We sell bench equipment to protein laboratories, and they want a faster way to move proteins from a slab gel onto a membrane than a tank of buffer.
We need a semi-dry blot transfer unit: wet paper, membrane and gel are stacked between two flat electrodes and run for up to an hour. Volume is 1,500 a year.

1. It takes our stock paper, 260 x 210 mm, and the 275 x 230 mm mask that goes with it.
2. Stacks vary from 3 to 11 mm. The electrodes must lie parallel within 1 mm on any of them, with light pressure and nothing to adjust.
3. It runs at 30 V DC and 0.5 A from the laboratory's own supply, which has 4 mm shrouded sockets (pin 4 x 19 mm) and may reach 300 V. A wrong setting or swapped leads must do no harm.
4. Opening the unit must cut off both electrodes by itself, whatever the stack.
5. One gloved hand opens it with 10 N at most. It then stays open, gives clear access from above, and leaves no wet part to put down.
6. The stack is rolled flat in place, with up to 35 N.
7. Buffer is water, salts and up to 20% methanol. Drips must stay off the bench and the wiring, and must pour out in one place. The unit is rinsed with distilled water.
8. Rooms are at 4 to 40 °C; the electrodes reach 45 °C.
9. The laboratory must be able to change the cathode with a screwdriver.
10. Closed size is at most 510 x 420 x 100 mm, without leads; mass at most 4.5 kg.
11. This is a mid-priced instrument. Cost matters, but not at the expense of electrode life.
12. The maker is a plastics moulder with a small metal shop. It has no plating bath and no sheet leveller, and assembles by hand.

The designer's answer:

**What a varying stack does to the layout**

The stack lies flat and is built from above, so one electrode is a bed in the base and the other comes down on it. The hard need is parallelism: 3 to 11 mm of stack, 1 mm of error. I design for 2.8 to 12 mm.

A lift-off top would settle parallel, but it has to be put down wet and needs its own connectors. A lid on a fixed hinge stays with the unit but can't settle. With the axis 182 mm behind the middle, the rear edge of the paper is 52 mm from it. Even if I set that hinge for a 7 mm stack, an 11 mm one tilts the lid by 4/52, and the front edge, 260 mm further on, hangs 20 mm clear.

So the hinge floats. Each lug carries a pin with an 8 mm head, in an upright slot 8.2 mm wide that allows 10 mm of rise. The gap between the plates then runs from 2.4 to 12.4 mm. As the lid levels on a thick stack, I estimate that the pins move up to 2.4 mm rearward. The slot's rear flank therefore leans 15 degrees, which gives 2.7 mm at full rise. The top of a window behind each slot stops the pin, so the lid can't be pulled off. Cheeks beside the lugs guide them with 0.6 mm of play each way.

The lid with its frame and cathode weighs about 13 N, roughly over the middle of the stack. That is the pressing force: 13 N on 260 x 210 mm is about 240 Pa, with no latch or spring. At the tongue, 403 mm from the hinge against 177 mm for the weight, opening takes 13 x 177/403, a little under 6 N. The lid swings 107.5 degrees, well past balance, and its rear edge rests against the base.

**Two plates in the same buffer, with opposite duties**

The anode is oxidised. Stainless steel would dissolve there and stain the membrane, so the anode is titanium with platinum on it. The cathode is protected by its own polarity, and stainless 316 serves. Both are 0.91 mm sheet.

At 0.5 A the cathode makes 0.5/(2 x 96,485) mol/s of hydrogen, about 4 ml a minute, and the anode half as much oxygen. The cathode gets 2 mm holes at 4 mm pitch, staggered, 23% open. The anode gets 3 mm holes at 6.35 mm. Behind the cathode a ribbed frame lets the gas out through notches in its end walls.

Nylon M4 screws hold both plates. Their heads stand 2.4 mm proud, and the two sets are offset so that each head meets bare plate. With no stack in place the heads keep the electrodes apart; metal heads would short them. They leave 264 x 231 mm clear.

The plastic grows more than the metal. The anode is located by its terminal, and the furthest screw is 281 mm from that. From 20 to 45 °C the difference is 281 x 71e-6 x 25 = 0.5 mm. Holes of 5.3 mm give the screws 0.65 mm each way.

**A bed that stays flat and pours clean**

The anode lies on nine ribs, 1.8 mm wide and 25.4 mm apart. That is four hole pitches, so the ribs pass between the rows of holes. They run toward a rear spout, and the floor rises to it at 10 degrees, so a slightly steeper tilt empties the well. Seven ribs about 20 mm deep stiffen the floor from below. I estimate 0.3 mm of sag under 40 N, still to be measured.

The anode's screw bosses are blind. The one hole through the floor is for the anode terminal, a turned titanium post welded to the plate. Its O-ring sits in a gap of 1.2 mm for a 1.5 mm cord, a squeeze of 20%.

**Getting current across a hinge that turns and slides**

A flexing wire into the lid would tire and would have to be undone at each change of cathode. Instead a strap, welded to the cathode, runs to the left lug and lies on its inner cheek, where a spring leaf on the base wipes it. The leaf is 0.25 mm stainless spring strip and gives about 0.63 mm per newton. Preset by 1.3 mm it presses with 2 N, and with side play between 1 and 3 N. More would drag on a 13 N lid that has to settle freely. An identical leaf on the right lug carries no current and balances the side thrust.

A fuse alone won't protect a gel: it carries a modest overload for a long time. A board under the deck therefore trips electronically at about 0.64 A or 32.5 V, and a diode blocks swapped leads. A magnet in the lid holds a reed switch shut. Lifting the lid opens it, which parts the anode and turns off the cathode's return.

**What 1,500 a year will pay for**

Base, lid and frame are injection moulded in ABS. They need bosses, ribs and slots that thermoformed sheet can't give. Base walls are 3.5 mm, with ribs about half that. The hinge slots form from above and their windows from below, so the mould needs only one slide, for the lead bushes. The lugs' pin holes are drilled in a jig, which saves slides in the lid's mould.

Both plates are punched with cluster tools and go out for levelling; the anode, with its terminal welded on, also goes out for platinum. The leaves are stamped, the strap is laser-cut and bent, and pins and terminal are turned. The ballast is sawn from 60 x 20 mm stainless 316 bar, which leaves the magnet's field alone, then drilled and tapped. The board is a small printed circuit with soldered parts, and the label is die-cut. The bottom cover is flat, so I rout it from 4 mm ABS sheet and save a mould. Screws, clips, O-ring, magnet, feet, bushes and leads with moulded plugs are bought.

**Putting it together**

1. Slip the O-ring on the terminal, lower the anode onto its bed and fit 15 screws.
2. Glue the magnet into the frame. Screw the frame to the lid, then the cathode with its strap to the frame.
3. Set the lugs in their pockets, push the pins in from inside the base and clip them inside the hollow lugs.
4. Fit the contacts from above, the wires from below, the leads with their bushes from the left, and then the board from below.
5. Screw the ballast to the cover and close the base with it; add feet and label. Test polarity, lid cut-off and trip current.

**Against the brief**

The model doesn't yet have the changes that this list calls for before release: the board's single-fault protection against 300 V, the rear gutter with its lip, and the sealed caps over the windows and slits. It also shows the board bare: the trip, diode and reed switch still have to be drawn, with their circuit.

1. Paper: met, it lies clear of the heads. Mask: it fits the well, but its ends overlap the end screws' heads by 5.5 mm, and these stand 2.4 mm high. Whether it still lies flat in a 3 mm stack has to be tried; if not, those screws need flatter heads.
2. Stack range: met, 2.4 to 12.4 mm. Parallel within 1 mm: to be tested, since friction at the pins decides it.
3. Supply: the 4 x 19 mm plug pins fit, so that is met. The duty of 30 V and 0.5 A, the trip levels, reversed leads and 300 V are to be tested. Safety at 300 V with a part of the board failed is missed, as point 4 explains. The board itself takes about 1.6 V, and after a trip the supply shows an open circuit.
4. Cut-off: to be tested. I expect it at about 6 degrees, when the front of the cathode has risen some 34 mm, so a finger could get in first. The switch must stay shut over the 10 mm float, so it can't open at the first lift. Nor would an earlier cut-off keep fingers out: the shut lid, 8.5 mm above the deck when empty, stands 8.5 + 11 - 2.4 = 17 mm above it on an 11 mm stack. While the trip works, a finger meets 32.5 V at most, under the 35 V DC that IEC 61010-1 allows within reach in wet places. Before release the board must keep 300 V off the plates even with any one of its parts failed. That is missed so far: a second cut-off in series, rated for 300 V, and a way to notice that either has failed have to be worked out.
5. Opening: met, under 6 N, and the lid stays open. The cathode stays on it and stands almost 40 mm behind the well, so access is clear and nothing wet is put down. With the lid open, I estimate that the base's 19 N lie 180 mm ahead of the rear feet and the lid's 13 N lie 90 mm behind them. Without ballast, a push of (19 x 180 - 13 x 90)/430 = 5.2 N high on the lid would tip the unit, and a hand may use 10 N. So a 0.8 kg block sits in the front of the base, 350 mm ahead of the rear feet. It adds 7.9 x 350/430 = 6.4 N, which makes 11.6 N.
6. Rolling at 35 N: to be tested.
7. Buffer: the well catches the stack's drips and pours them over the spout. Two points are missed. With the lid open, the cathode's lower edge hangs behind the base's rear wall, so its drips reach the bench. And the hinge slots open into the wiring space, so a splash or rinsing water there gets in. Before release the base needs a rear gutter with its own lip straight below the spout, and a sealed cap over each slot's window and the slit beside it in the rear wall, where the gutter would otherwise run in. How the caps seal on the sloping walls, clear the pins over their full rise and drain has to be worked out first. The seals, and ABS under screw load in methanol, are to be tested.
8. Temperature: the difference in growth takes 0.5 of the screws' 0.65 mm. Whether the rest covers the moulding tolerance over 281 mm isn't shown: the first bases have to be measured, and the holes widened if it doesn't. The board is to be tested at both ends.
9. Cathode change: eight slotted screws free it, but drawing its strap out past the hinge with the lid in place is to be tested. Changing the anode means removing the bottom cover.
10. Size: met, about 457 x 378 x 88 mm when empty, and 87.5 + 11 - 2.4 = 96 mm high on an 11 mm stack. That leaves 53 mm of length for the gutter. Mass: met as drawn, 3.4 kg and 0.8 kg of ballast, 4.2 kg in all. The gutter, caps and second cut-off must stay within the other 0.3 kg, which is still to be worked out.
11. Cost: not costed. The platinum goes only on the anode and its terminal. Its thickness isn't set, so electrode life is open: the wear at 0.5 A has to be worked out with the plater before release.
12. Shop: met. Levelling and plating go out.

design.py (build123d, millimetres) builds the pieces and their assembly, and ends with product, the parts list, where each made piece names the folder of its shop programs. Its other words: bodies: what moves as one, the first standing still; joins: how the copies of a body hold; joints: a tree, each at 0 in the pose drawn; holds_by: the pair that keeps a setting, or hand, or load; flexible: thin and springy; stops: copies that meet at the end of a range; cables: drawn only; order: each copy with the way it comes from, and how far; show: about six seconds of the product at work; bends: pressed aside as the other moves; yearly: how many are made in a year; spec: the ratings, loads, sizes and flows of such a product; turn: leaves its place by turning. Part 1 of 2:

FILE: design.py
"""Semi-dry blot transfer unit, 21 x 26 cm. The origin lies on the bench under the anode's middle, +x runs to the hinge.
The lid and all that it carries are drawn shut, and swung open in the assembly."""
from functools import cache
from math import copysign, cos, degrees, hypot, radians, sin, tan

from build123d import *

# Base
WALL = 3.5
DRAFT = 3
RIM_Z = 3
ARCH_X, ARCH_RISE = (-226, 192), 7
FRONT_X, FRONT_R, FRONT_LEAN, FRONT_CORNER = -254, 850, 16, 4
WAIST_X, WAIST_Y, SIDE_R, SIDE_LEAN = -5, 175, 1800, 17
REAR_X, REAR_R, REAR_LEAN, REAR_CORNER = 198, 2700, 4, 15
CROWN_X, CROWN_R, DECK_Z, DECK_EDGE, WELL_EDGE = 15, 2100, 75, 3, 1.5
ROLL_X, ROLL_R = -135, 310  # the deck rolls off toward the front
WELL_X, WELL_Y, WELL_BOW, WELL_CORNER, LEDGE_Z = (-142.5, 164), 139.5, 800, 14, 50  # takes the 275 x 230 mask
SUMP_X, SUMP_Y, SUMP_PEAK = (-141.5, 147), 131, 157
SUMP_Z, SUMP_RAMP = 45, 10  # the floor rises to the spout, so that a slight tilt empties it
BED_RIB, BED_RIBS, BED_BOSS = 1.8, 9, 8  # the anode lies on ribs between its rows of holes, which run toward the spout
JOIST_T, JOIST_Z, JOISTS_X, JOISTS_Y = 1.8, 21, (-105, -60, 0, 60, 105), (-40, 40)  # ribs under the floor keep the bed flat
SPOUT_Y, SPOUT_X, SPOUT_R, SPOUT_LEAN, SPOUT_EDGE = 36.5, 202, 92, 6, 6
POCKET_X, POCKET_Y, POCKET_Z = 172, (89.5, 116.5), 29
SLIT_Y, SLIT_Z, SLIT_FOOT_Y, SLIT_FOOT_Z = (121, 124), 44, (111, 129), 10
LABEL_X, LABEL_Y, LABEL_Z, LABEL_L, LABEL_BOW, LABEL_CORNER = -151, (-32, 142), 61.5, 79, 800, 7
LABEL_TILT, LABEL_FLARE, LABEL_T = 12.5, 50, 0.25

# Hinge: two pins float in upright slots, for stacks of 2.8 to 12 mm
HINGE_X, HINGE_Z, OPEN = 182, 47, 107.5
FLOAT, SLOT_W, SLOT_DRAFT = 10, 8.2, 1
SLOT_FLARE = 15  # the rear flank leans back: the pins move up to 2.4 that way as the lid levels on a thick stack
GUIDE_X, GUIDE_Y, GUIDE_Z = (174, 194), 119, 58  # a cheek round each slot guides the lug over the whole float
WINDOW_LAP, WINDOW_CORNER = 0.2, 2  # the window's core breaks just through the pocket's wall
PIN_D, PIN_L, SHANK_D, SHANK_L, SHANK_HOLE, PIN_CHAMFER = 8, 10, 6, 21, 6.1, 0.5
CLIP_AT, CLIP_GROOVE, CLIP_GROOVE_W, CLIP_D, CLIP_T = 3.4, 5, 0.8, 11, 0.7  # for a DIN 6799 clip inside the lug
LUG_Y, LUG_X, LUG_Z = (92, 114), (172.5, 192), 40
LUG_WALL, LUG_BACK, LUG_DRAFT, LUG_PLAY = 3, 2.2, 0.5, 0.6

# Lid
LID_Z, LID_T, LID_LEAN, LID_EDGE_Z = 83.5, 4, 12, 62
LID_WAIST_X, LID_WAIST_Y, LID_SIDE_R = 15, 161, 2600
LID_FRONT_X, LID_FRONT_R, LID_REAR_X = -151, 2400, 196
TONGUE_X, TONGUE_Y, TONGUE_R = -236, -41.5, 760
LID_CORNER, LID_REAR_CORNER, LID_THROAT = 7, 16, 12
RIB_T, CHANNEL_Y, CHANNEL_Z, CROSS_RIB_X = 2, 65, 71, 172
BEAD_X, BEAD_Y, BEAD_H = 160.5, 145, 0.5

# Electrodes
PLATE_L, ANODE_W, ANODE_CORNER, CATHODE_W, CATHODE_CORNER = 280, 256, 8, 251, 5
ANODE_T, CATHODE_T = 0.91, 0.91
ANODE_Z = 53
ANODE_HOLE, ANODE_PITCH, ANODE_COUNT = 3, 6.35, (39, 36)
CATHODE_HOLE, CATHODE_PITCH, CATHODE_ROW, CATHODE_COUNT = 2, 4, 3.46, (80, 62)
HEAD_D, HEAD_H, NYLON_L = 8, 2.4, 10  # the nylon heads keep the bare plates apart, 0.4 closer than the thinnest stack
SCREW_X, SCREW_Y = 136, 119.5  # the heads clear 260 x 210 paper
PLATE_HOLE = 5.3  # room for the plastic to grow under the plates from 4 to 45 C
ANODE_SCREWS = [(s * x, s * y) for s in (1, -1) for x, y in [*((x, SCREW_Y) for x in (-125, -45, 35, 115)), *((SCREW_X, y) for y in (-80, 0, 80))]] + [(90, SCREW_Y)]
CATHODE_SCREWS = [(s * x, s * y) for s in (1, -1) for x, y in [*((x, SCREW_Y) for x in (-115, 5, 125)), (SCREW_X, -15)]]
BED_Z = ANODE_Z - ANODE_T
FRAME_Z = ANODE_Z + HEAD_H + CATHODE_T
FRAME_W, FRAME_BACK, GROOVE_W, GROOVE_DEEP = 252, LID_Z - 1, 4, 2
FRAME_SEAT = 73.5
VENT_W, VENT_DEEP, BAY, BAYS = 14, 2, 28, 9
TRAY_WALL, TRAY_RIB, TRAY_DRAFT, TRAY_BOSS = 2.5, 1.5, 0.8, 7.5
FRAME_RIBS, DRAINS_X, DRAIN_D = (-50, 50), (-53, 47, 135), 3  # each cell drains through the back when the lid is open
TRAY_FIXINGS = [(x * 84, y * 3 * BAY) for x in (-1, 1) for y in (-1, 1)]
M4, M4_PITCH, M4_CORE, M4_CORED, M4_CLEAR, M4_NUT_H, TAP_DEEP = 4, 0.7, 3.3, 2.6, 4.5, 3.2, 11
M4_CLOSE, SPRING_WASHER_T, CORE_DEEP = 4.2, 0.9, 12.5
PILOT, PILOT_DEEP, TAPPING_CLEAR, BOSS_D = 2.8, 8, 4.2, 7  # for 3.5 tapping screws

# Current path
CONTACT_X, CONTACT_Y, CONTACT_Z, CONTACT_RECESS = 180, 77.5, 63.5, 13
CONTACT_PAD, CONTACT_PAD_D = 0.8, 8  # lifts the leaf, so that all of it flexes
LEAF_T, LEAF_W, LEAF_EYE, LEAF_R = 0.25, 8, 11, 1.2
LEAF_BENDS, LEAF_NOSE_Z, LEAF_TAIL = (75, 40), 53, 3
STRAP_T, STRAP_R, STRAP_Y, STRAP_Z = 0.46, 0.6, (67.5, 90), 72
STRAP_FOOT_X, STRAP_RISER_X, STRAP_FOOT_Y = 131, 142, 78
STRAP_HOLE, STRAP_HOLES = 3, [(156 + 4 * i, 71.5 + 4.8 * j + 2.4 * (i % 2)) for i in range(4) for j in range(4 - i % 2)]
TAB_W, TAB_BELOW, TAB_CORNER = 16, 6.5, 4  # the contact stays on the strap's tab at every lift and angle
TERMINAL_AT, TERMINAL_BOSS, TERMINAL_BOSS_Z, TERMINAL_BORE = (-22, SCREW_Y), 14, 39, 8.5
FLANGE_D, FLANGE_T, POST_D, POST_L, STUD_L = 12, 1, 8.3, 14.5, 8
SEAL_CORD, SEAL_AT, SEAL_GROOVE, SEAL_GROOVE_W = 1.5, 6.5, 6.1, 2  # squeezes a 6 x 1.5 O-ring by a fifth
MAGNET_AT, MAGNET_Z, MAGNET_W, MAGNET_L, MAGNET_PLAY = (-132, 3 * BAY), 61, 10, 25, 0.15  # holds the board's reed switch shut until the lid is about 6 degrees open
RING_T, RING_L, RING_WIRE_Z = 0.75, 13, 1.65
PLUG_D, PLUG_L, PLUG_PIN_D, PLUG_PIN_L, PLUG_TAIL, PLUG_AT = 10, 34, 4, 19, 10, [(160, 200), (90, 212)]

# Under the base
COVER_Z, COVER_T, COVER_PLAY = 10, 4, 0.8
COVER_NOTCH, COVER_NOTCH_DEEP = 14, 10.5  # round the spout's cheeks
COVER_SCREWS = [(-222, 0), *((x, y) for x in (-125, 0, 125) for y in (-105, 105))]
FEET, FOOT_POST = [(x, y) for x in (-205, 165) for y in (-152, 152)], 13
BALLAST_AT, BALLAST_L, BALLAST_W, BALLAST_T, BALLAST_HOLES = (-185, -10), 60, 86, 20, [(0, -30), (0, 30)]  # 0.8 kg, beside the board and its wires
BOARD_AT, BOARD_Z, BOARD_L, BOARD_W, BOARD_T = (-171, MAGNET_AT[1]), 42, 44, 88, 1.6
BOARD_HOLES, PAD_HOLE = [(4, -39), (4, 39)], 1.6
REED_X, REED_PITCH = 18.5, 28  # the reed switch lies along the board's rear edge, below and in front of the magnet
BOARD_PADS = {"black lead": (-16, 17), "red lead": (-16, 29), "anode": (REED_X, -24), "cathode": (-16, -39)}
BUSH_X, BUSH_Y, BUSH_Z, BUSH_PITCH, BUSH_RECESS, LEAD_D = -95, 166.5, 26, 20, 14, 3.8
BUSH_HOLE, BUSH_FLATS, BUSH_PANEL, BUSH_BITE = 8, 7.3, 1.5, 0.3  # the cut-out of a strain relief bushing for a 3.8 cord

BOARD_SCREWS = [(BOARD_AT[0] + x, BOARD_AT[1] + y) for x, y in BOARD_HOLES]
BALLAST_SCREWS = [(BALLAST_AT[0] + x, BALLAST_AT[1] + y) for x, y in BALLAST_HOLES]

UP, DOWN = (Align.CENTER, Align.CENTER, Align.MIN), (Align.CENTER, Align.CENTER, Align.MAX)
SIDES, SKY = (1, -1), 90
BUSH_PLANE = Plane((BUSH_X, BUSH_Y, BUSH_Z), x_dir=(1, 0, 0), z_dir=(0, 1, 0))
BUSHES = [Plane(BUSH_PLANE.location * Pos(s * BUSH_PITCH / 2, 0)) for s in SIDES]


def slope(angle):
    return tan(radians(angle))


def span(xs, ys):
    """A rectangle between two x and two y."""
    with BuildSketch() as s:
        with Locations((sum(xs) / 2, sum(ys) / 2)):
            Rectangle(abs(xs[1] - xs[0]), abs(ys[1] - ys[0]))
    return s.sketch


def drafted(outline, z0, z1, draft):
    """The outline at z0, carried to z1 and narrowing on the way."""
    with BuildPart() as p:
        for face in outline.faces():
            extrude(Pos(0, 0, z0) * face, abs(z1 - z0), dir=(0, 0, 1 if z1 > z0 else -1), taper=draft)
    return p.part


def flared(outline, z0, z1, draft, t=0):
    """The outline at z0, widening toward z1, and grown by t on the sides and at z0."""
    with BuildSketch() as s:
        add(outline)
        offset(amount=t + abs(z1 - z0) * slope(draft), kind=Kind.INTERSECTION)
    return drafted(s.sketch, z1, z0 - t if z1 > z0 else z0 + t, draft)


def discs(places, d):
    with BuildSketch() as s:
        with Locations(*places):
            Circle(d / 2)
    return s.sketch


def pins(places, d, z0, z1, draft=0.5):
    """Bosses or core pins, d across at their free end z0."""
    return drafted(discs(places, d + 2 * abs(z1 - z0) * slope(draft)), z1, z0, draft)


@cache
def under_deck(t):
    """All that lies t or more below the deck."""
    axis = Axis((0, 0, DECK_Z - CROWN_R), (1, 0, 0))
    with BuildPart() as p:
        with BuildSketch(Plane.XZ) as s:
            with BuildLine():
                turn = degrees((CROWN_X - ROLL_X) / CROWN_R)
                crown = CenterArc((CROWN_X, DECK_Z - CROWN_R), CROWN_R - t, 84, 6 + turn)
                roll = JernArc(crown @ 1, crown % 1, ROLL_R - t, 26)
                Polyline(roll @ 1, ((roll @ 1).X, -9), ((crown @ 0).X, -9), crown @ 0)
            make_face()
        revolve(s.sketch.rotate(axis, -7), axis, 14)
    return p.part


def cone(x, y, r, lean):
    """An upright cone with radius r at the rim; a positive lean widens it upward."""
    with BuildPart() as p:
        with Locations((x, y, 0)):
            Cone(r - RIM_Z * slope(lean), r + (SKY - RIM_Z) * slope(lean), SKY, align=UP)
    return p.part


@cache
def envelope(t):
    """The base's outer form, t inside its skin."""
    with BuildPart() as p:
        add(under_deck(t))
        add(cone(FRONT_X + FRONT_R, 0, FRONT_R - t / cos(radians(FRONT_LEAN)), -FRONT_LEAN), mode=Mode.INTERSECT)
        add(cone(REAR_X + REAR_R, 0, REAR_R + t, REAR_LEAN), mode=Mode.SUBTRACT)
        for s in SIDES:
            add(cone(WAIST_X, s * (WAIST_Y + SIDE_R), SIDE_R + t / cos(radians(SIDE_LEAN)), SIDE_LEAN), mode=Mode.SUBTRACT)
        for end, r in ((0, FRONT_CORNER), (-1, REAR_CORNER)):
            upright = [e for e in p.edges() if abs((e % 0.5).Z) > 0.8]
            fillet(ShapeList(upright).group_by(Axis.X, tol_digits=1)[end], max(r - t, 1))
        if t < DECK_EDGE:
            deck = sorted(p.faces(), key=lambda f: f.normal_at().Z)[-2:]
            fillet([e for f in deck for e in f.edges() if not all(e in g.edges() for g in deck)], DECK_EDGE - t)
    return p.part


@cache
def under_rim():
    """The air under the base's rim, which arches along the sides."""
    with BuildPart() as p:
        with BuildSketch(Plane.XZ):
            with BuildLine():
                arch = SagittaArc((ARCH_X[0], RIM_Z), (ARCH_X[1], RIM_Z), ARCH_RISE)
                Polyline(arch @ 1, (400, RIM_Z), (400, -SKY), (-400, -SKY), (-400, RIM_Z), arch @ 0)
            make_face()
        extrude(amount=400, both=True)
    return p.part


def label_outline(margin=0):
    with BuildSketch() as s:
        add(span((-2 * LABEL_L, margin), (LABEL_Y[0] - margin, LABEL_Y[1] + margin)))
        with Locations((LABEL_BOW - LABEL_L, 0)):
            Circle(LABEL_BOW + margin, mode=Mode.INTERSECT)
        fillet(s.vertices(), LABEL_CORNER + margin)
    return s.sketch


LABEL_PLACE = Location((LABEL_X, 0, LABEL_Z), (0, -LABEL_TILT, 0))


def pockets(t):
    with BuildPart() as p:
        for s in SIDES:
            add(flared(span((POCKET_X, 230), [s * y for y in POCKET_Y]), POCKET_Z, SKY, DRAFT, t))
    return p.part


@cache
def base_body(t):
    """The base as a solid, t inside its skin: 0 gives the outside, WALL the room within."""
    with BuildSketch() as well:
        with BuildLine():
            bow = RadiusArc(*[(WELL_X[1] - WELL_Y**2 / 2 / WELL_BOW, s * WELL_Y) for s in SIDES], WELL_BOW)
            Polyline(bow @ 1, (WELL_X[0], -WELL_Y), (WELL_X[0], WELL_Y), bow @ 0)
        make_face()
        fillet(well.vertices().group_by(Axis.X)[-1], WELL_CORNER)
        fillet(well.vertices().group_by(Axis.X)[0], WELL_EDGE)
    with BuildSketch() as sump:
        Polygon((SUMP_X[0], -SUMP_Y), (SUMP_X[1], -SUMP_Y), (SUMP_PEAK, 0), (SUMP_X[1], SUMP_Y), (SUMP_X[0], SUMP_Y), align=None)
        fillet(sump.vertices().filter_by_position(Axis.X, 0, 200), ANODE_CORNER + 2)
    with BuildPart() as spout:
        add(cone(SPOUT_X - SPOUT_R, 0, SPOUT_R - t, -SPOUT_LEAN))
        split(bisect_by=Plane.XY.offset(LEDGE_Z - t), keep=Keep.BOTTOM)
        fillet(spout.edges().group_by(Axis.Z)[-1], SPOUT_EDGE - t)
    with BuildSketch() as keyholes:
        for s in SIDES:
            with Locations((CONTACT_X, s * (CONTACT_Y + 8))):
                SlotCenterToCenter(16, CONTACT_RECESS, rotation=90)
    with BuildPart() as p:
        add(envelope(t))
        for hollow in (LABEL_PLACE * flared(label_outline(0.5 + t / 2), -t, 14, LABEL_FLARE), flared(well.sketch, LEDGE_Z, SKY, DRAFT, t)):
            add(hollow, mode=Mode.SUBTRACT)
            if t == 0:
                fillet(p.edges(Select.NEW), WELL_EDGE)
        add(flared(span((155, 230), (-SPOUT_Y + 2, SPOUT_Y - 2)), -1, SKY, DRAFT, t) - spout.part.rotate(Axis((SPOUT_X - SPOUT_R, 0, 0), (0, 0, 1)), 180), mode=Mode.SUBTRACT)
        with BuildPart(mode=Mode.SUBTRACT) as basin:
            add(flared(sump.sketch, SUMP_Z, LEDGE_Z + 1, DRAFT, t))
            fillet(basin.edges().group_by(Axis.Z)[0], 1.5 + t)
            split(bisect_by=Plane(Location((SUMP_PEAK - 1, 0, LEDGE_Z), (0, -SUMP_RAMP, 0))).offset(-t))
        add(pockets(t), mode=Mode.SUBTRACT)
        add(flared(keyholes.sketch, CONTACT_Z - CONTACT_PAD, SKY, DRAFT, t), mode=Mode.SUBTRACT)
        if t:
            add(pins(ANODE_SCREWS, M4_CORE + 1.3 * t, BED_Z - CORE_DEEP - t, LEDGE_Z), mode=Mode.SUBTRACT)
    return p.part


def slot_outline():
    """A pin's way, in the side view: a round seat, an upright front flank and a leaning rear one."""
    r, top = SLOT_W / 2, GUIDE_Z + 1
    with BuildSketch(Plane.XZ) as s:
        with BuildLine():
            seat = CenterArc((HINGE_X, HINGE_Z - PIN_D / 2 + r), r, 180 + SLOT_DRAFT, 180 - SLOT_DRAFT - SLOT_FLARE)
            front, rear = seat @ 0, seat @ 1
            Polyline(rear, (rear.X + (top - rear.Y) * slope(SLOT_FLARE), top), (front.X - (top - front.Y) * slope(SLOT_DRAFT), top), front)
        make_face()
    return s.sketch


def guides():
    """The cheeks on the pockets' outer walls, which guide the lugs and carry the pins."""
    with BuildPart() as p:
        for s in SIDES:
            add(flared(span(GUIDE_X, (s * (LUG_Y[1] + LUG_PLAY), s * GUIDE_Y)), GUIDE_Z, POCKET_Z - 1, LUG_DRAFT))
        extrude(slot_outline(), 2 * GUIDE_Y, both=True, mode=Mode.SUBTRACT)
    return p.part


def pin_window(s):
    """The window in the wall behind a guide, open from below; its top keeps the lid captive."""
    way, top = slot_outline().bounding_box(), HINGE_Z + PIN_D / 2 + FLOAT
    inner = POCKET_Y[1] + (top - POCKET_Z) * slope(DRAFT) - WINDOW_LAP
    with BuildPart() as p:
        add(flared(span((way.min.X, way.max.X), (s * inner, s * (SLIT_Y[1] - 1.5))), top, 0, DRAFT))
        fillet(p.edges().filter_by(Axis.Y).group_by(Axis.Z)[-1], WINDOW_CORNER)
    return p.part


def behind_bushes(margin, ys):
    half = (BUSH_PITCH + BUSH_RECESS) / 2 + margin
    return span((BUSH_X - half, BUSH_X + half), [BUSH_Y + y for y in ys])


def shut_offs():
    """The pins' windows, the slits in the rear wall and the flat behind the bushes' panel."""
    with BuildPart() as p:
        add(flared(behind_bushes(WALL, (-9, -BUSH_PANEL)), BUSH_Z + BUSH_RECESS / 2 - 1, 0, 0.5))
        for s in SIDES:
            add(pin_window(s))
            add(flared(span((REAR_X - 8, 215), [s * y for y in SLIT_Y]), SLIT_Z, 0, 0.5) & envelope(0))
            add(flared(span((REAR_X - 8, 215), [s * y for y in SLIT_FOOT_Y]), SLIT_FOOT_Z, 0, DRAFT) & envelope(0))
    return p.part


def bush_seats(out=10):
    """A recess in the left wall for the bushes, and their holes with two flats."""
    with BuildSketch() as recess:
        RectangleRounded(BUSH_PITCH + BUSH_RECESS, BUSH_RECESS, 2)
    with BuildPart() as p:
        add(flared(recess.sketch, 0, out, DRAFT))
        with BuildSketch():
            with GridLocations(BUSH_PITCH, 0, 2, 1):
                Circle(BUSH_HOLE / 2)
            Rectangle(2 * BUSH_PITCH, BUSH_FLATS, mode=Mode.INTERSECT)
        extrude(amount=-BUSH_PANEL - 1)
    return BUSH_PLANE * p.part


def make_base(drilled=True):
    cover_top = COVER_Z + COVER_T
    rib = flared(span((2 - PLATE_L / 2, PLATE_L / 2 - 2), (-BED_RIB / 2, BED_RIB / 2)), BED_Z, SUMP_Z - 1, 1)
    with BuildPart() as inside:  # bosses for the cover and the board, the back of the bushes' recess, posts over the feet, the floor's ribs
        for x in JOISTS_X:
            add(flared(span((x - JOIST_T / 2, x + JOIST_T / 2), (-WELL_Y - 2, WELL_Y + 2)), JOIST_Z, LEDGE_Z, 0.5))
        for y in JOISTS_Y:
            add(flared(span((WELL_X[0] - 2, SUMP_PEAK), (y - JOIST_T / 2, y + JOIST_T / 2)), JOIST_Z, LEDGE_Z, 0.5))
        add(pins([TERMINAL_AT], TERMINAL_BOSS, TERMINAL_BOSS_Z, SUMP_Z))
        for places, z in ((COVER_SCREWS, cover_top), (BOARD_SCREWS, BOARD_Z + BOARD_T)):
            add(pins(places, BOSS_D, z, SKY))
            add(drafted(discs(places, PILOT), z, SKY, 0.5), mode=Mode.SUBTRACT)
        add(flared(behind_bushes(WALL - 1, (-2, 20)), BUSH_Z - BUSH_RECESS / 2 - WALL + 1, BUSH_Z + BUSH_RECESS, 0.5))
        add(pins(FEET, FOOT_POST, cover_top, SKY, 0.8) - drafted(discs(FEET, FOOT_POST - 2.5), cover_top, SKY, 0.8))
    with BuildPart() as p:
        add(base_body(0))
        add(base_body(WALL) - inside.part, mode=Mode.SUBTRACT)
        add(under_rim(), mode=Mode.SUBTRACT)
        add(guides())
        add(shut_offs(), mode=Mode.SUBTRACT)
        with GridLocations(0, 4 * ANODE_PITCH, 1, BED_RIBS):
            add(rib)
        add(pins(ANODE_SCREWS, BED_BOSS, BED_Z, SUMP_Z - 1, 1))
        add(pins([TERMINAL_AT], TERMINAL_BOSS, LEDGE_Z, SUMP_Z - 1, 1))
        contacts = [(CONTACT_X, s * CONTACT_Y) for s in SIDES]
        add(pins(contacts, CONTACT_PAD_D, CONTACT_Z, CONTACT_Z - CONTACT_PAD - 1, DRAFT))
        with Locations(*[(*at, CONTACT_Z) for at in contacts]):
            Cylinder(M4_CLOSE / 2, 12, mode=Mode.SUBTRACT)
        add(bush_seats(), mode=Mode.SUBTRACT)
        if drilled:
            with Locations(*[(*at, BED_Z) for at in ANODE_SCREWS]):
                Cylinder(M4_CORE / 2, CORE_DEEP, align=DOWN, mode=Mode.SUBTRACT)
                Cylinder(M4 / 2, TAP_DEEP, align=DOWN, mode=Mode.SUBTRACT)
            with Locations((*TERMINAL_AT, LEDGE_Z)):
                CounterSinkHole(TERMINAL_BORE / 2, TERMINAL_BORE / 2 + 0.5, LEDGE_Z - JOIST_Z, 90)
        else:
            add(pins(ANODE_SCREWS, M4_CORED, BED_Z - TAP_DEEP, BED_Z, 0.6), mode=Mode.SUBTRACT)
            add(pins([TERMINAL_AT], TERMINAL_BORE - 0.8, TERMINAL_BOSS_Z, LEDGE_Z, 0.6), mode=Mode.SUBTRACT)
    return p.part


def ball(z):
    """The sphere of the lid's crown, with its top at z."""
    with BuildPart() as p:
        with Locations((CROWN_X, 0, LID_Z - CROWN_R)):
            Sphere(CROWN_R + z - LID_Z, rotation=(0, 90, 0))
    return p.part


def gate_tab(x):
    """A tab in the middle of the lid's rear edge, where the runner is cut off"""
    return (drafted(span((LUG_X[1] - 2, x), (-4, 4)), 0, SKY, 0) & ball(LID_Z + 2.5)) - ball(LID_Z)


def make_lid(drilled=True):
    with BuildSketch() as plan:
        add(span((TONGUE_X - 9, LID_REAR_X), (-200, 200)))
        with Locations(*[(LID_WAIST_X, s * (LID_WAIST_Y + LID_SIDE_R)) for s in SIDES]):
            Circle(LID_SIDE_R, mode=Mode.SUBTRACT)
        with Locations((TONGUE_X + TONGUE_R, 0)):
            Circle(TONGUE_R, mode=Mode.INTERSECT)
        with BuildSketch(mode=Mode.SUBTRACT):
            with BuildLine():
                edge = RadiusArc(*[(LID_FRONT_X - y**2 / 2 / LID_FRONT_R, y) for y in (200, TONGUE_Y)], LID_FRONT_R)
                Polyline(edge @ 1, (-300, TONGUE_Y), (-300, 200), edge @ 0)
            make_face()
        corners = plan.vertices().sort_by(Axis.X)
        for corner, r in zip(corners, (LID_CORNER, LID_CORNER, LID_CORNER, LID_THROAT, LID_REAR_CORNER, LID_REAR_CORNER)):
            fillet(plan.vertices().sort_by_distance(corner)[0], r)
    with BuildPart() as lugs:
        with BuildSketch(Plane.XZ):
            Polygon((LUG_X[0] + 1, LUG_Z), (LUG_X[1] - 1, LUG_Z), (LUG_X[1], SKY), (LUG_X[0] - 1, SKY), align=None)
            fillet(vertices().group_by(Axis.Y)[0].sort_by(Axis.X)[0], HINGE_Z - LUG_Z)
            fillet(vertices().group_by(Axis.Y)[0].sort_by(Axis.X)[-1], LUG_BACK)
        extrude(amount=-2 * LUG_Y[1])
        add(flared(span((150, 200), LUG_Y), HINGE_Z, SKY, LUG_DRAFT) + drafted(span((150, 200), LUG_Y), HINGE_Z, 0, LUG_DRAFT), mode=Mode.INTERSECT)
        add(drafted(span((150, LUG_X[1] - 1 - LUG_BACK), (LUG_Y[0] + LUG_WALL, LUG_Y[1] - LUG_WALL)), LUG_Z, SKY, LUG_DRAFT), mode=Mode.SUBTRACT)
        for y in (CHANNEL_Y, LUG_Y[0] + LUG_WALL / 2):  # the strap's channel
            add(flared(span((PLATE_L / 2 + 1, LUG_X[1] - 6), (y - RIB_T / 2, y + RIB_T / 2)), CHANNEL_Z, SKY, LUG_DRAFT))
        mirror(about=Plane.XZ)
        add(flared(span((CROSS_RIB_X - RIB_T / 2, CROSS_RIB_X + RIB_T / 2), (-CHANNEL_Y, CHANNEL_Y)), STRAP_Z, SKY, 1))
        add(drafted(span((LUG_X[0] - 1, 200), (LUG_Y[0] - 1, cheek(LUG_Z))), LUG_Z, STRAP_Z + 1, LUG_DRAFT), mode=Mode.SUBTRACT)
        add(pins(TRAY_FIXINGS, BOSS_D, FRAME_SEAT, SKY))
    with BuildPart() as p:
        add(drafted(plan.sketch, LID_EDGE_Z, LID_Z + LID_T + 1, LID_LEAN))
        add(ball(LID_Z + LID_T), mode=Mode.INTERSECT)
        add(ball(LID_Z), mode=Mode.SUBTRACT)
        fillet(p.faces().filter_by(GeomType.SPHERE).sort_by(Axis.Z)[-1].edges(), 1)
        add(lugs.part & ball(LID_Z + 1))
        add(gate_tab(LID_REAR_X - 1.5))
        for s in SIDES:  # a low bead beside each channel
            bead = drafted(span((BEAD_X - RIB_T / 2, BEAD_X + RIB_T / 2), (s * (LUG_Y[0] + LUG_WALL / 2), s * BEAD_Y)), LID_EDGE_Z, SKY, 0)
            add((bead & ball(LID_Z + 1)) - ball(LID_Z - BEAD_H))
        add(pins(TRAY_FIXINGS, PILOT, FRAME_SEAT + PILOT_DEEP, FRAME_SEAT), mode=Mode.SUBTRACT)
        if drilled:
            with Locations((HINGE_X, 0, HINGE_Z)):
                Cylinder(SHANK_HOLE / 2, 2 * GUIDE_Y, rotation=(90, 0, 0), mode=Mode.SUBTRACT)
    return p.part


def bays(outline, screws):
    """The room in a tray, less its ribs from front to back and the screws' bosses, which run out into the wall."""
    with BuildSketch() as s:
        add(outline)
        offset(amount=-TRAY_WALL, kind=Kind.INTERSECTION)
        with GridLocations(0, BAY, 1, BAYS - 1):
            Rectangle(PLATE_L, TRAY_RIB, mode=Mode.SUBTRACT)
        for x, y in screws:
            outward = Vector(copysign(TRAY_BOSS, x), 0) if abs(x) == SCREW_X else Vector(0, copysign(TRAY_BOSS, y))
            SlotCenterPoint(Vector(x, y) + outward, (x, y), TRAY_BOSS, mode=Mode.SUBTRACT)
    return s.sketch


def frame_plan(grooved=False):
    with BuildSketch() as s:
        Rectangle(PLATE_L, FRAME_W)
        chamfer(s.vertices(), CATHODE_CORNER)
        if grooved:
            with Locations(*[(x, copysign(FRAME_W / 2, y)) for x, y in CATHODE_SCREWS if abs(y) == SCREW_Y]):
                Rectangle(GROOVE_W, 2 * GROOVE_DEEP, mode=Mode.SUBTRACT)
    return s.sketch


def magnet_pocket(t):
    """The magnet's pocket in the frame's back, grown by t."""
    half = Vector(MAGNET_W / 2 + MAGNET_PLAY, MAGNET_L / 2 + MAGNET_PLAY)
    return flared(span(*[(c - h, c + h) for c, h in zip(MAGNET_AT, half)]), MAGNET_Z - FRAME_Z, LID_Z - FRAME_Z, TRAY_DRAFT, t)


def make_frame(tapped=True):
    """A ribbed tray whose back follows the lid; its face, which carries the cathode, lies on z = 0."""
    high, seat, down = LID_Z - FRAME_Z, FRAME_SEAT - FRAME_Z, Pos(0, 0, -FRAME_Z)
    with BuildPart() as p:
        add(drafted(frame_plan(grooved=True), 0, high, TRAY_DRAFT))
        add(down * ball(FRAME_BACK), mode=Mode.INTERSECT)
        add(drafted(bays(frame_plan(), CATHODE_SCREWS), 0, high, TRAY_DRAFT) & down * ball(FRAME_BACK - TRAY_WALL), mode=Mode.SUBTRACT)
        with BuildPart():
            for x in FRAME_RIBS:  # low cross ribs let the gas pass
                add(flared(span((x - TRAY_RIB / 2, x + TRAY_RIB / 2), (2 - FRAME_W / 2, FRAME_W / 2 - 2)), 4 * VENT_DEEP, high, TRAY_DRAFT))
            add(pins(TRAY_FIXINGS, BOSS_D + 1 + 2 * TRAY_WALL, seat - TRAY_WALL, high, TRAY_DRAFT))
            add(magnet_pocket(TRAY_WALL - 0.5))
            add(down * ball(FRAME_BACK - 1), mode=Mode.INTERSECT)
        add(magnet_pocket(0), mode=Mode.SUBTRACT)
        add(pins(TRAY_FIXINGS, BOSS_D + 1, seat, high, TRAY_DRAFT), mode=Mode.SUBTRACT)
        add(pins(TRAY_FIXINGS, TAPPING_CLEAR, 0, high, 0), mode=Mode.SUBTRACT)
        middles = [(k - BAYS // 2) * BAY for k in range(BAYS)]
        add(pins([(x, y) for x in DRAINS_X for y in middles], DRAIN_D, 4 * VENT_DEEP, high), mode=Mode.SUBTRACT)
        for s in SIDES:
            for y in middles:
                add(flared(span((s * (PLATE_L / 2 - 2 * TRAY_WALL), s * PLATE_L), (y - VENT_W / 2, y + VENT_W / 2)), VENT_DEEP, -1, DRAFT), mode=Mode.SUBTRACT)
        if tapped:
            add(pins(CATHODE_SCREWS, M4_CORE, 0, high, 0) + pins(CATHODE_SCREWS, M4, 0, TAP_DEEP, 0), mode=Mode.SUBTRACT)
        else:
            add(pins(CATHODE_SCREWS, M4_CORED, high, 0, 0.6), mode=Mode.SUBTRACT)
    return p.part


def perforated(outline, holes, thickness):
    """A plate with thousands of holes (x, y, d)."""
    face = Face(outline.face().outer_wire(), [Wire.make_circle(d / 2, Plane((x, y, 0))) for x, y, d in holes])
    return Part([Solid.extrude(face, (0, 0, thickness))])


ANODE_HOLES = [((i - (ANODE_COUNT[0] - 1) / 2) * ANODE_PITCH, (j - (ANODE_COUNT[1] - 1) / 2) * ANODE_PITCH) for i in range(ANODE_COUNT[0]) for j in range(ANODE_COUNT[1])]
CATHODE_GRID = {(i, j): ((i - (CATHODE_COUNT[0] - 1) / 2) * CATHODE_ROW, (j + i % 2 / 2 - CATHODE_COUNT[1] / 2 + 0.25) * CATHODE_PITCH) for i in range(CATHODE_COUNT[0]) for j in range(CATHODE_COUNT[1])}
CATHODE_HOLES = {k: (x, y) for k, (x, y) in CATHODE_GRID.items()
                 if abs(x) + abs(y) < (PLATE_L + CATHODE_W) / 2 - CATHODE_CORNER - 2.5 and all(hypot(x - u, y - v) > PLATE_HOLE / 2 + CATHODE_HOLE + 0.2 for u, v in CATHODE_SCREWS)}


def make_anode():
    with BuildSketch() as s:
        RectangleRounded(PLATE_L, ANODE_W, ANODE_CORNER)
    return perforated(s.sketch, [(*at, ANODE_HOLE) for at in ANODE_HOLES] + [(*at, PLATE_HOLE) for at in ANODE_SCREWS], ANODE_T)


def make_cathode():
    with BuildSketch() as s:
        Rectangle(PLATE_L, CATHODE_W)
        chamfer(s.vertices(), CATHODE_CORNER)
    return perforated(s.sketch, [(*at, CATHODE_HOLE) for at in CATHODE_HOLES.values()] + [(*at, PLATE_HOLE) for at in CATHODE_SCREWS], CATHODE_T)


def leaf_corners():
    """The contact's middle line: eye, first bend, nose, tip."""
    down, back = radians(LEAF_BENDS[0]), radians(sum(LEAF_BENDS))
    nose = (LUG_Y[0] - CONTACT_Y - LEAF_T / 2, LEAF_NOSE_Z - CONTACT_Z)
    return [(-LEAF_EYE / 2, LEAF_T / 2), (nose[0] - (LEAF_T / 2 - nose[1]) / tan(down), LEAF_T / 2), nose, (nose[0] + LEAF_TAIL * cos(back), nose[1] - LEAF_TAIL * sin(back))]


def make_contact():
    with BuildPart() as p:
        with BuildLine(Plane.XZ) as path:
            FilletPolyline(*leaf_corners(), radius=LEAF_R + LEAF_T / 2)
        with BuildSketch(Plane(path.line @ 0, x_dir=(0, 1, 0), z_dir=path.line % 0)):
            Rectangle(LEAF_EYE + 1, LEAF_T)
        sweep()
        with BuildSketch():
            Circle(LEAF_EYE / 2)
            add(span((0, 30), (-LEAF_W / 2, LEAF_W / 2)))
            Circle(M4_CLEAR / 2, mode=Mode.SUBTRACT)
        extrude(amount=30, both=True, mode=Mode.INTERSECT)
    return p.part


def cheek(z):
    """The left lug's inner face, set back by the strap's tab that lies on it."""
    return LUG_Y[0] + STRAP_T - (z - HINGE_Z) * slope(LUG_DRAFT)


def make_strap():
    """From the cathode's back, up the frame, along the lid and down the left lug's cheek, where the contact wipes on it."""
    h, x1 = STRAP_T / 2, HINGE_X + TAB_W / 2
    with BuildPart() as tab:
        with BuildLine(Plane.YZ.offset(HINGE_X)) as path:
            FilletPolyline((STRAP_Y[1], STRAP_Z + h), *[(cheek(z) - h, z) for z in (STRAP_Z + h, HINGE_Z - TAB_BELOW)], radius=STRAP_R + h)
        with BuildSketch(Plane(path.line @ 0, x_dir=(1, 0, 0), z_dir=path.line % 0)):
            Rectangle(TAB_W, STRAP_T)
        sweep()
        fillet(tab.faces().sort_by(Axis.Z)[0].edges().sort_by(SortBy.LENGTH)[:2], TAB_CORNER)
    with BuildPart() as p:
        with BuildLine(Plane.XZ) as path:
            FilletPolyline((STRAP_FOOT_X, FRAME_Z + h), (STRAP_RISER_X, FRAME_Z + h), (STRAP_RISER_X, STRAP_Z + h), (x1, STRAP_Z + h), radius=STRAP_R + h)
        with BuildSketch(Plane(path.line @ 0, x_dir=(0, 1, 0), z_dir=path.line % 0)):
            Rectangle(2 * STRAP_Y[1], STRAP_T)
        sweep()
        with BuildSketch():
            add(span((STRAP_FOOT_X, x1), (STRAP_FOOT_Y, STRAP_Y[1])))
            add(span((STRAP_RISER_X + 3, x1), STRAP_Y))
            add(discs(STRAP_HOLES, STRAP_HOLE), mode=Mode.SUBTRACT)
        extrude(amount=SKY, mode=Mode.INTERSECT)
        add(tab.part)
    return p.part


def make_pin():
    """The head stands on z = 0 and runs in the slot; the shank passes through both walls of the lug"""
    with BuildPart() as p:
        Cylinder(PIN_D / 2, PIN_L, align=UP)
        Cylinder(SHANK_D / 2, SHANK_L, align=DOWN)
        chamfer(p.edges().group_by(Axis.Z)[0], PIN_CHAMFER)
        with Locations((0, 0, -CLIP_AT - CLIP_GROOVE_W)):
            add(tube(PIN_D, CLIP_GROOVE, CLIP_GROOVE_W), mode=Mode.SUBTRACT)
    return p.part


def make_terminal():
    """Its flange, at z = 0, is welded under the anode; the post seals in the sump's floor, and the ring lug is clamped on its shoulder"""
    with BuildPart() as p:
        Cylinder(FLANGE_D / 2, FLANGE_T, align=DOWN)
        for d, length in ((POST_D, POST_L), (M4, POST_L + STUD_L)):
            Cylinder(d / 2, length, align=DOWN)
            chamfer(p.edges().group_by(Axis.Z)[0], 0.5)
        with Locations((0, 0, -SEAL_AT - SEAL_GROOVE_W / 2)):
            add(tube(FLANGE_D, SEAL_GROOVE, SEAL_GROOVE_W), mode=Mode.SUBTRACT)
    return p.part


def make_cover():
    """Closes the base from below"""
    def inset(lean):
        return (WALL + COVER_PLAY) / cos(radians(lean)) + (COVER_Z + COVER_T - RIM_Z) * slope(lean)
    with BuildPart() as p:
        with BuildSketch() as s:
            with Locations((FRONT_X + FRONT_R, 0)):
                Circle(FRONT_R - inset(FRONT_LEAN))
            add(span((FRONT_X, 2 * REAR_X), (-200, 200)), mode=Mode.INTERSECT)
            with Locations((REAR_X + REAR_R, 0)):
                Circle(REAR_R + inset(REAR_LEAN), mode=Mode.SUBTRACT)
            with Locations(*[(WAIST_X, side * (WAIST_Y + SIDE_R)) for side in SIDES]):
                Circle(SIDE_R + inset(SIDE_LEAN), mode=Mode.SUBTRACT)
            fillet(s.vertices(), REAR_CORNER - WALL)
            add(discs([(REAR_X + COVER_NOTCH - COVER_NOTCH_DEEP, side * SPOUT_Y) for side in SIDES], 2 * COVER_NOTCH), mode=Mode.SUBTRACT)
            fillet(s.vertices().filter_by(lambda v: v.X > 0 and abs(v.Y) < 2 * SPOUT_Y), COVER_T)
            add(discs(COVER_SCREWS, TAPPING_CLEAR), mode=Mode.SUBTRACT)
            add(discs(BALLAST_SCREWS, M4_CLEAR), mode=Mode.SUBTRACT)
        extrude(amount=COVER_T)
    return p.part


def make_ballast():
    """Keeps the unit on its feet when a hand pushes the open lid"""
    with BuildPart() as p:
        Box(BALLAST_L, BALLAST_W, BALLAST_T, align=UP)
        with Locations(*[(*at, 0) for at in BALLAST_HOLES]):
            Cylinder(M4_CORE / 2, CORE_DEEP, align=UP, mode=Mode.SUBTRACT)
            Cylinder(M4 / 2, TAP_DEEP, align=UP, mode=Mode.SUBTRACT)
    return p.part


def make_label():
    with BuildPart() as p:
        extrude(label_outline(), LABEL_T)
    return p.part


def make_board():
    with BuildPart() as p:
        with BuildSketch():
            Rectangle(BOARD_L, BOARD_W)
            add(discs(BOARD_HOLES, TAPPING_CLEAR), mode=Mode.SUBTRACT)
            add(discs(BOARD_PADS.values(), PAD_HOLE), mode=Mode.SUBTRACT)
        extrude(amount=BOARD_T)
    return p.part


# Bought pieces
def pan_screw(d, length, head, high):
    with BuildPart() as p:
        Cylinder(head / 2, high, align=UP)
        fillet(p.edges().group_by(Axis.Z)[-1], high * 0.55)
        with Locations((0, 0, high)):
            for turn in (0, 90):
                Box(head / 2, d / 4, high / 2, rotation=(0, 0, turn), align=DOWN, mode=Mode.SUBTRACT)
        Cylinder(d / 2, length, align=DOWN)
    return p.part


def make_tapping_screw():
    return pan_screw(3.5, 9.5, 6.6, 2.9)


def make_cover_screw():
    return pan_screw(3.5, 13, 6.6, 2.9)


def make_contact_screw():
    return pan_screw(M4, 10, 8, 3.1)


def make_nylon_screw():
    with BuildPart() as p:
        Cylinder(HEAD_D / 2, HEAD_H, align=UP)
        fillet(p.edges().group_by(Axis.Z)[-1], 1.2)
        with Locations((0, 0, HEAD_H)):
            Box(HEAD_D, 1.2, 1, align=DOWN, mode=Mode.SUBTRACT)
        Cylinder(M4 / 2, NYLON_L, align=DOWN)
    return p.part


def tube(d, bore, length):
    with BuildPart() as p:
        Cylinder(d / 2, length, align=UP)
        Hole(bore / 2)
    return p.part


def make_clip():
    with BuildPart() as p:
        add(tube(CLIP_D, CLIP_GROOVE, CLIP_T))
        with BuildSketch():
            Polygon((0, -2.05), (2, -2.05), (6, -3.2), (6, 3.2), (2, 2.05), (0, 2.05), align=None)
        extrude(amount=CLIP_T, mode=Mode.SUBTRACT)
    return p.part


def make_magnet():
    with BuildPart() as p:
        Box(MAGNET_W, MAGNET_L, MAGNET_W, align=UP)
        chamfer(p.edges(), 0.3)
    return p.part


def make_spring_washer():
    return tube(7.6, 4.1, SPRING_WASHER_T)


def make_nut():
    with BuildPart() as p:
        with BuildSketch():
            RegularPolygon(3.5, 6, major_radius=False, rotation=30)
            Circle(M4 / 2, mode=Mode.SUBTRACT)
        extrude(amount=M4_NUT_H)
    return p.part


def make_ring_terminal():
    with BuildPart() as p:
        with BuildSketch():
            Circle(4)
            add(span((0, 8), (-1.4, 1.4)))
            Circle(2.15, mode=Mode.SUBTRACT)
        extrude(amount=RING_T)
        with BuildSketch(Plane.YZ.offset(7)):
            with Locations((0, RING_WIRE_Z)):
                Circle(RING_WIRE_Z)
                Circle(0.9, mode=Mode.SUBTRACT)
        extrude(amount=RING_L - 7)
    return p.part


def make_seal():
    with BuildPart() as p:
        Torus((SEAL_GROOVE + TERMINAL_BORE) / 4, SEAL_CORD / 2)
    return p.part


def make_foot():
    with BuildPart() as p:
        Cone(8.4, 10, COVER_Z, align=DOWN)
    return p.part


def make_bush():
    """Two ridges bite into the lead and hold a pull of 60 N; the barb snaps behind the wall."""
    with BuildPart() as p:
        with BuildSketch(Plane.XZ):
            neck, barb, bore = BUSH_HOLE / 2 - 0.1, -BUSH_PANEL - 0.1, LEAD_D / 2
            ridges = [corner for z in (-3, 2) for corner in ((bore, z - 1), (bore - BUSH_BITE, z), (bore, z + 1))]
            Polygon((bore, 4.8), (5, 4.8), (5.5, 4), (5.5, 0), (neck, 0), (neck, barb), (neck + 0.6, barb), (neck - 0.8, -7.2), (bore, -7.2), *ridges, align=None)
        revolve(axis=Axis.Z)
        for across, side in ((BUSH_FLATS - 0.2, Align.MAX), (BUSH_FLATS + 2.4, Align.MIN)):
            with GridLocations(0, across + 4, 1, 2):
                Box(12, 4, 8, align=(Align.CENTER, Align.CENTER, side), mode=Mode.SUBTRACT)
    return p.part


def make_plug():
    """The grip and shroud of a 4 mm plug, along z from the lead's end."""
    with BuildPart() as p:
        with BuildSketch(Plane.XZ):
            Polygon((LEAD_D / 2, 0), (2.5, 0), (PLUG_D / 2, 12), (PLUG_D / 2, PLUG_L), (3.95, PLUG_L), (3.95, PLUG_L + PLUG_PIN_L + 1),
                    (3.3, PLUG_L + PLUG_PIN_L + 1), (3.3, PLUG_L), (LEAD_D / 2, PLUG_L), align=None)
        revolve(axis=Axis.Z)
    return p.part


def make_plug_pin():
    """Goes into the supply's 4 mm safety socket"""
    with BuildPart() as p:
        Cylinder(PLUG_PIN_D / 2, PLUG_PIN_L, align=UP)
        chamfer(p.edges().group_by(Axis.Z)[-1], 0.8)
        Cylinder(LEAD_D / 2, PLUG_TAIL, align=DOWN)
    return p.part


def shut(x=0, y=0, z=0, turn=(0, 0, 0)):
    """A place on the shut lid, swung open."""
    return Pos(HINGE_X, 0, HINGE_Z) * Rot(0, OPEN, 0) * Pos(-HINGE_X, 0, -HINGE_Z) * Location((x, y, z), turn)

OVER = (180, 0, 0)
CONTACT_RING_Z = CONTACT_Z - CONTACT_PAD - WALL
RINGS = [Location((*TERMINAL_AT, BED_Z - POST_L), (180, 0, 180)), Location((CONTACT_X, CONTACT_Y, CONTACT_RING_Z), (180, 0, 90))]
PIVOTS = [shut(HINGE_X, s * (LUG_Y[1] + 0.05), HINGE_Z, (-s * 90, 0, 0)) for s in SIDES]
BOARD_PLACE = Pos(*BOARD_AT, BOARD_Z)
PLUGS = [Plane((x, y, PLUG_D / 2), z_dir=(-1, 0, 0)).location for x, y in PLUG_AT]

if __name__ == "__main__":
    nylon, tapping, nut, contact, plug, bush, foot = make_nylon_screw(), make_tapping_screw(), make_nut(), make_contact(), make_plug(), make_bush(), make_foot()
    pin, pan, ring = make_pin(), make_contact_screw(), make_ring_terminal()
    assembly = Compound(children=[
        Location() * make_base(),  # Base-1
        LABEL_PLACE * make_label(),  # Label-1
        Pos(0, 0, BED_Z) * make_anode(),  # Anode-1
        *[Pos(*at, ANODE_Z) * nylon for at in ANODE_SCREWS],  # Anode screw
        Pos(*TERMINAL_AT, BED_Z) * make_terminal(),  # Anode terminal-1
        Pos(*TERMINAL_AT, BED_Z - SEAL_AT) * make_seal(),  # Terminal O-ring-1
        RINGS[0] * Pos(0, 0, RING_T + SPRING_WASHER_T) * nut,  # Terminal nut-1
        *[Location((CONTACT_X, s * CONTACT_Y, CONTACT_Z), (0, 0, s * 90)) * contact for s in SIDES],  # Hinge contact
        *[Pos(CONTACT_X, s * CONTACT_Y, CONTACT_Z + LEAF_T) * pan for s in SIDES],  # Contact screw
        *[Location((CONTACT_X, s * CONTACT_Y, CONTACT_RING_Z - (RING_T + SPRING_WASHER_T) * (s > 0)), OVER) * nut for s in SIDES],  # Contact nut
        *[place * Pos(0, 0, RING_T) * make_spring_washer() for place in RINGS],  # Spring washer
        *[place * ring for place in RINGS],  # Ring terminal
        BOARD_PLACE * make_board(),  # Protection board-1
        *[Location((*at, BOARD_Z), OVER) * tapping for at in BOARD_SCREWS],  # Board screw
        *[place.location * bush for place in BUSHES],  # Strain relief bush
        PLUGS[0] * plug,  # Red plug-1
        PLUGS[1] * plug,  # Black plug-1
        *[place * Pos(0, 0, PLUG_L) * make_plug_pin() for place in PLUGS],  # Plug pin
        Pos(0, 0, COVER_Z) * make_cover(),  # Bottom cover-1
        *[Location((*at, COVER_Z), OVER) * make_cover_screw() for at in COVER_SCREWS],  # Cover screw
        Pos(*BALLAST_AT, COVER_Z + COVER_T) * make_ballast(),  # Ballast-1
        *[Location((*at, COVER_Z), OVER) * pan for at in BALLAST_SCREWS],  # Ballast screw
        *[Pos(*at, COVER_Z) * foot for at in FEET],  # Foot
        shut() * make_lid(),  # Lid-1
        shut(z=FRAME_Z) * make_frame(),  # Cathode frame-1
        *[shut(*at, FRAME_SEAT - TRAY_WALL, OVER) * tapping for at in TRAY_FIXINGS],  # Frame screw
        shut(z=FRAME_Z - CATHODE_T) * make_cathode(),  # Cathode-1
        *[shut(*at, FRAME_Z - CATHODE_T, OVER) * nylon for at in CATHODE_SCREWS],  # Cathode screw
        shut() * make_strap(),  # Cathode strap-1
        shut(*MAGNET_AT, MAGNET_Z) * make_magnet(),  # Lid magnet-1
        *[place * pin for place in PIVOTS],  # Pivot pin
        *[place * Pos(0, 0, -CLIP_AT - CLIP_T) * make_clip() for place in PIVOTS],  # Pivot clip
    ])


def copies(name, count):
    return [f"{name}-{n + 1}" for n in range(count)]


def point(place, *local):
    return list((place * Pos(*local)).position)


def on_lid(x, y, t=0):
    """A point of the open lid, t from its inner face."""
    return point(shut(), x, y, LID_Z - CROWN_R + ((CROWN_R + t) ** 2 - (x - CROWN_X) ** 2 - y**2) ** 0.5)


def from_pad(pad, way):
    """Down from a pad of the board, and on through the base."""
    return [["base", point(BOARD_PLACE, *BOARD_PADS[pad], 0), [0, 0, -1]], *[["base", at, along] for at, along in way]]


def lead(finish, pad, inside, bush, way, plug):
    """From its pad on the board, through its bush and over the bench to its plug."""
    return {"d": LEAD_D, "finish": finish, "through": [
        *from_pad(pad, inside), *[["base", point(bush.location, 0, 0, z), list(bush.z_dir)] for z in (-9, 6)],
        *[["base", [x, y, z], [dx, dy, 0]] for x, y, z, dx, dy in way], *[["base", point(plug, 0, 0, z), [-1, 0, 0]] for z in (-2, PLUG_L - PLUG_TAIL)]]}


def wire(finish, pad, way, ring):
    """From its pad on the board, under the sump to its ring terminal."""
    end = point(ring, RING_L - 4, 0, RING_WIRE_Z)
    into = [b - a for a, b in zip(end, point(ring, 0, 0, RING_WIRE_Z))]
    return {"d": 1.8, "finish": finish, "through": [
        *from_pad(pad, way), ["base", point(ring, RING_L + 3, 0, RING_WIRE_Z), into], ["base", end, into]]}


STEEL = {"material": "stainless steel 316", "finish": "stainless steel"}
TAPPING, NUT = {"bought": "TAPPING 3.5x9.5", **STEEL}, {"bought": "ISO4032 M4", **STEEL}
NYLON = {"bought": "nylon slotted pan-head screw DIN 85 M4 x 10", "material": "PA6", "finish": "#e8dcb8 plastic", "grams": 0.3,
         "threads": [{"male": True, "d": M4, "pitch": M4_PITCH, "from": [0, 0, 0], "to": [0, 0, -NYLON_L]}]}
PLUG = {"bought": "4 mm shrouded plug 600 V 10 A, moulded on a 1 m lead of 0.75 mm2, 3.8 across", "material": "PVC", "grams": 18}
LID_BODY = ["Lid-1", "Cathode frame-1", "Cathode-1", "Cathode strap-1", "Lid magnet-1",
            *copies("Frame screw", 4), *copies("Cathode screw", 8), *copies("Pivot pin", 2), *copies("Pivot clip", 2)]
ABOVE, BELOW, LID_FACE = [0, 0, 1], [0, 0, -1], [-sin(radians(OPEN)), 0, -cos(radians(OPEN))]
LID_BACK, LID_FRONT = [-v for v in LID_FACE], [-cos(radians(OPEN)), 0, sin(radians(OPEN))]
SLOT_MIDDLE = list(Vector(slope((SLOT_FLARE - SLOT_DRAFT) / 2), 0, 1).normalized())
TONGUE_MIDDLE, RUBS = -105, [["Hinge contact-1", "Cathode strap-1"], ["Hinge contact-2", "Lid-1"]]


def tapped(places, top, deep):
    return [{"male": False, "d": M4, "pitch": M4_PITCH, "from": [*at, top], "to": [*at, top + deep]} for at in places]


product = {
    "name": "Semi-dry blot transfer unit",
    "yearly": 1500,
    "pieces": {
        "Base": {"folder": "base", "material": "ABS", "finish": "#55565f plastic", "threads": tapped(ANODE_SCREWS, BED_Z, -TAP_DEEP)},
        "Lid": {"folder": "lid", "material": "ABS", "finish": "#8c8e8d plastic"},
        "Cathode frame": {"folder": "frame", "material": "ABS", "finish": "#6c6e70 plastic", "threads": tapped(CATHODE_SCREWS, 0, TAP_DEEP)},
        "Anode": {"folder": "anode", "material": "titanium grade 2", "finish": "platinum"},
        "Cathode": {"folder": "cathode", **STEEL},
        "Cathode strap": {"folder": "strap", **STEEL},
        "Hinge contact": {"folder": "contact", "material": "stainless spring steel 301", "finish": "stainless steel", "flexible": True},
        "Pivot pin": {"folder": "pin", **STEEL},
        "Anode terminal": {"folder": "terminal", "material": "titanium grade 2", "finish": "platinum",  # platinised with the anode
                           "threads": [{"male": True, "d": M4, "pitch": M4_PITCH, "from": [0, 0, -POST_L - STUD_L], "to": [0, 0, -POST_L]}]},
        "Bottom cover": {"folder": "cover", "material": "ABS", "finish": "#3c3d44 plastic"},
        "Ballast": {"folder": "ballast", **STEEL, "threads": tapped(BALLAST_HOLES, 0, TAP_DEEP)},
        "Label": {"folder": "label", "material": "PET", "finish": "#dcdcdc plastic"},
        "Protection board": {"folder": "board", "material": "FR4", "finish": "green plastic"},
        "Anode screw": NYLON, "Cathode screw": NYLON,
        "Frame screw": TAPPING, "Board screw": TAPPING, "Cover screw": {**TAPPING, "bought": "TAPPING 3.5x13"},
        "Terminal nut": NUT, "Contact nut": NUT,
        "Contact screw": {"bought": "ISO7045 M4x10", **STEEL},
        "Ballast screw": {"bought": "ISO7045 M4x10", **STEEL},
        "Spring washer": {"bought": "spring lock washer M4, DIN 127 B, 4.1 x 7.6 x 0.9", **STEEL, "grams": 0.2},
        "Pivot clip": {"bought": "DIN6799 5", **STEEL},
        "Lid magnet": {"bought": "block magnet N42, 25 x 10 x 10, magnetised along its length, epoxy-coated", "material": "NdFeB", "finish": "black paint", "grams": 19},
        "Ring terminal": {"bought": "uninsulated ring lug for an M4 stud and 0.75 mm2 wire", "material": "copper, tinned", "finish": "tin", "grams": 0.6},
        "Terminal O-ring": {"bought": "ORING 6x1.5", "material": "rubber EPDM", "finish": "black rubber"},
        "Strain relief bush": {"bought": "strain relief bushing, hole 8 x 7.3, round cord 3.8", "material": "PA6", "finish": "black plastic", "grams": 0.5},
        "Red plug": {**PLUG, "finish": "red plastic"}, "Black plug": {**PLUG, "finish": "black plastic"},
        "Plug pin": {**PLUG, "material": "brass", "finish": "nickel", "grams": 2.5},
        "Foot": {"bought": "FOOT 20x10", "finish": "black rubber"},
    },
    "bodies": {"base": ["Base-1"], "lid": LID_BODY},
    "joins": [["Label-1", "Base-1", "glue"], ["Cathode strap-1", "Cathode-1", "weld"],
              ["Anode terminal-1", "Anode-1", "weld"], ["Lid magnet-1", "Cathode frame-1", "glue"],  # a TIG seam round the flange, before platinising; epoxy
              *[[foot, "Bottom cover-1", "glue"] for foot in copies("Foot", 4)], *[[bush, "Base-1", "snap"] for bush in copies("Strain relief bush", 2)]],
    "joints": [{"name": "lid", "type": "turn-slide", "on": "base", "moves": "lid", "at": [HINGE_X, 0, HINGE_Z], "axis": SLOT_MIDDLE, "about": [0, 1, 0],
                "range": {"slide": [0, FLOAT], "turn": [-OPEN, 0]}, "holds_by": "hand"}],
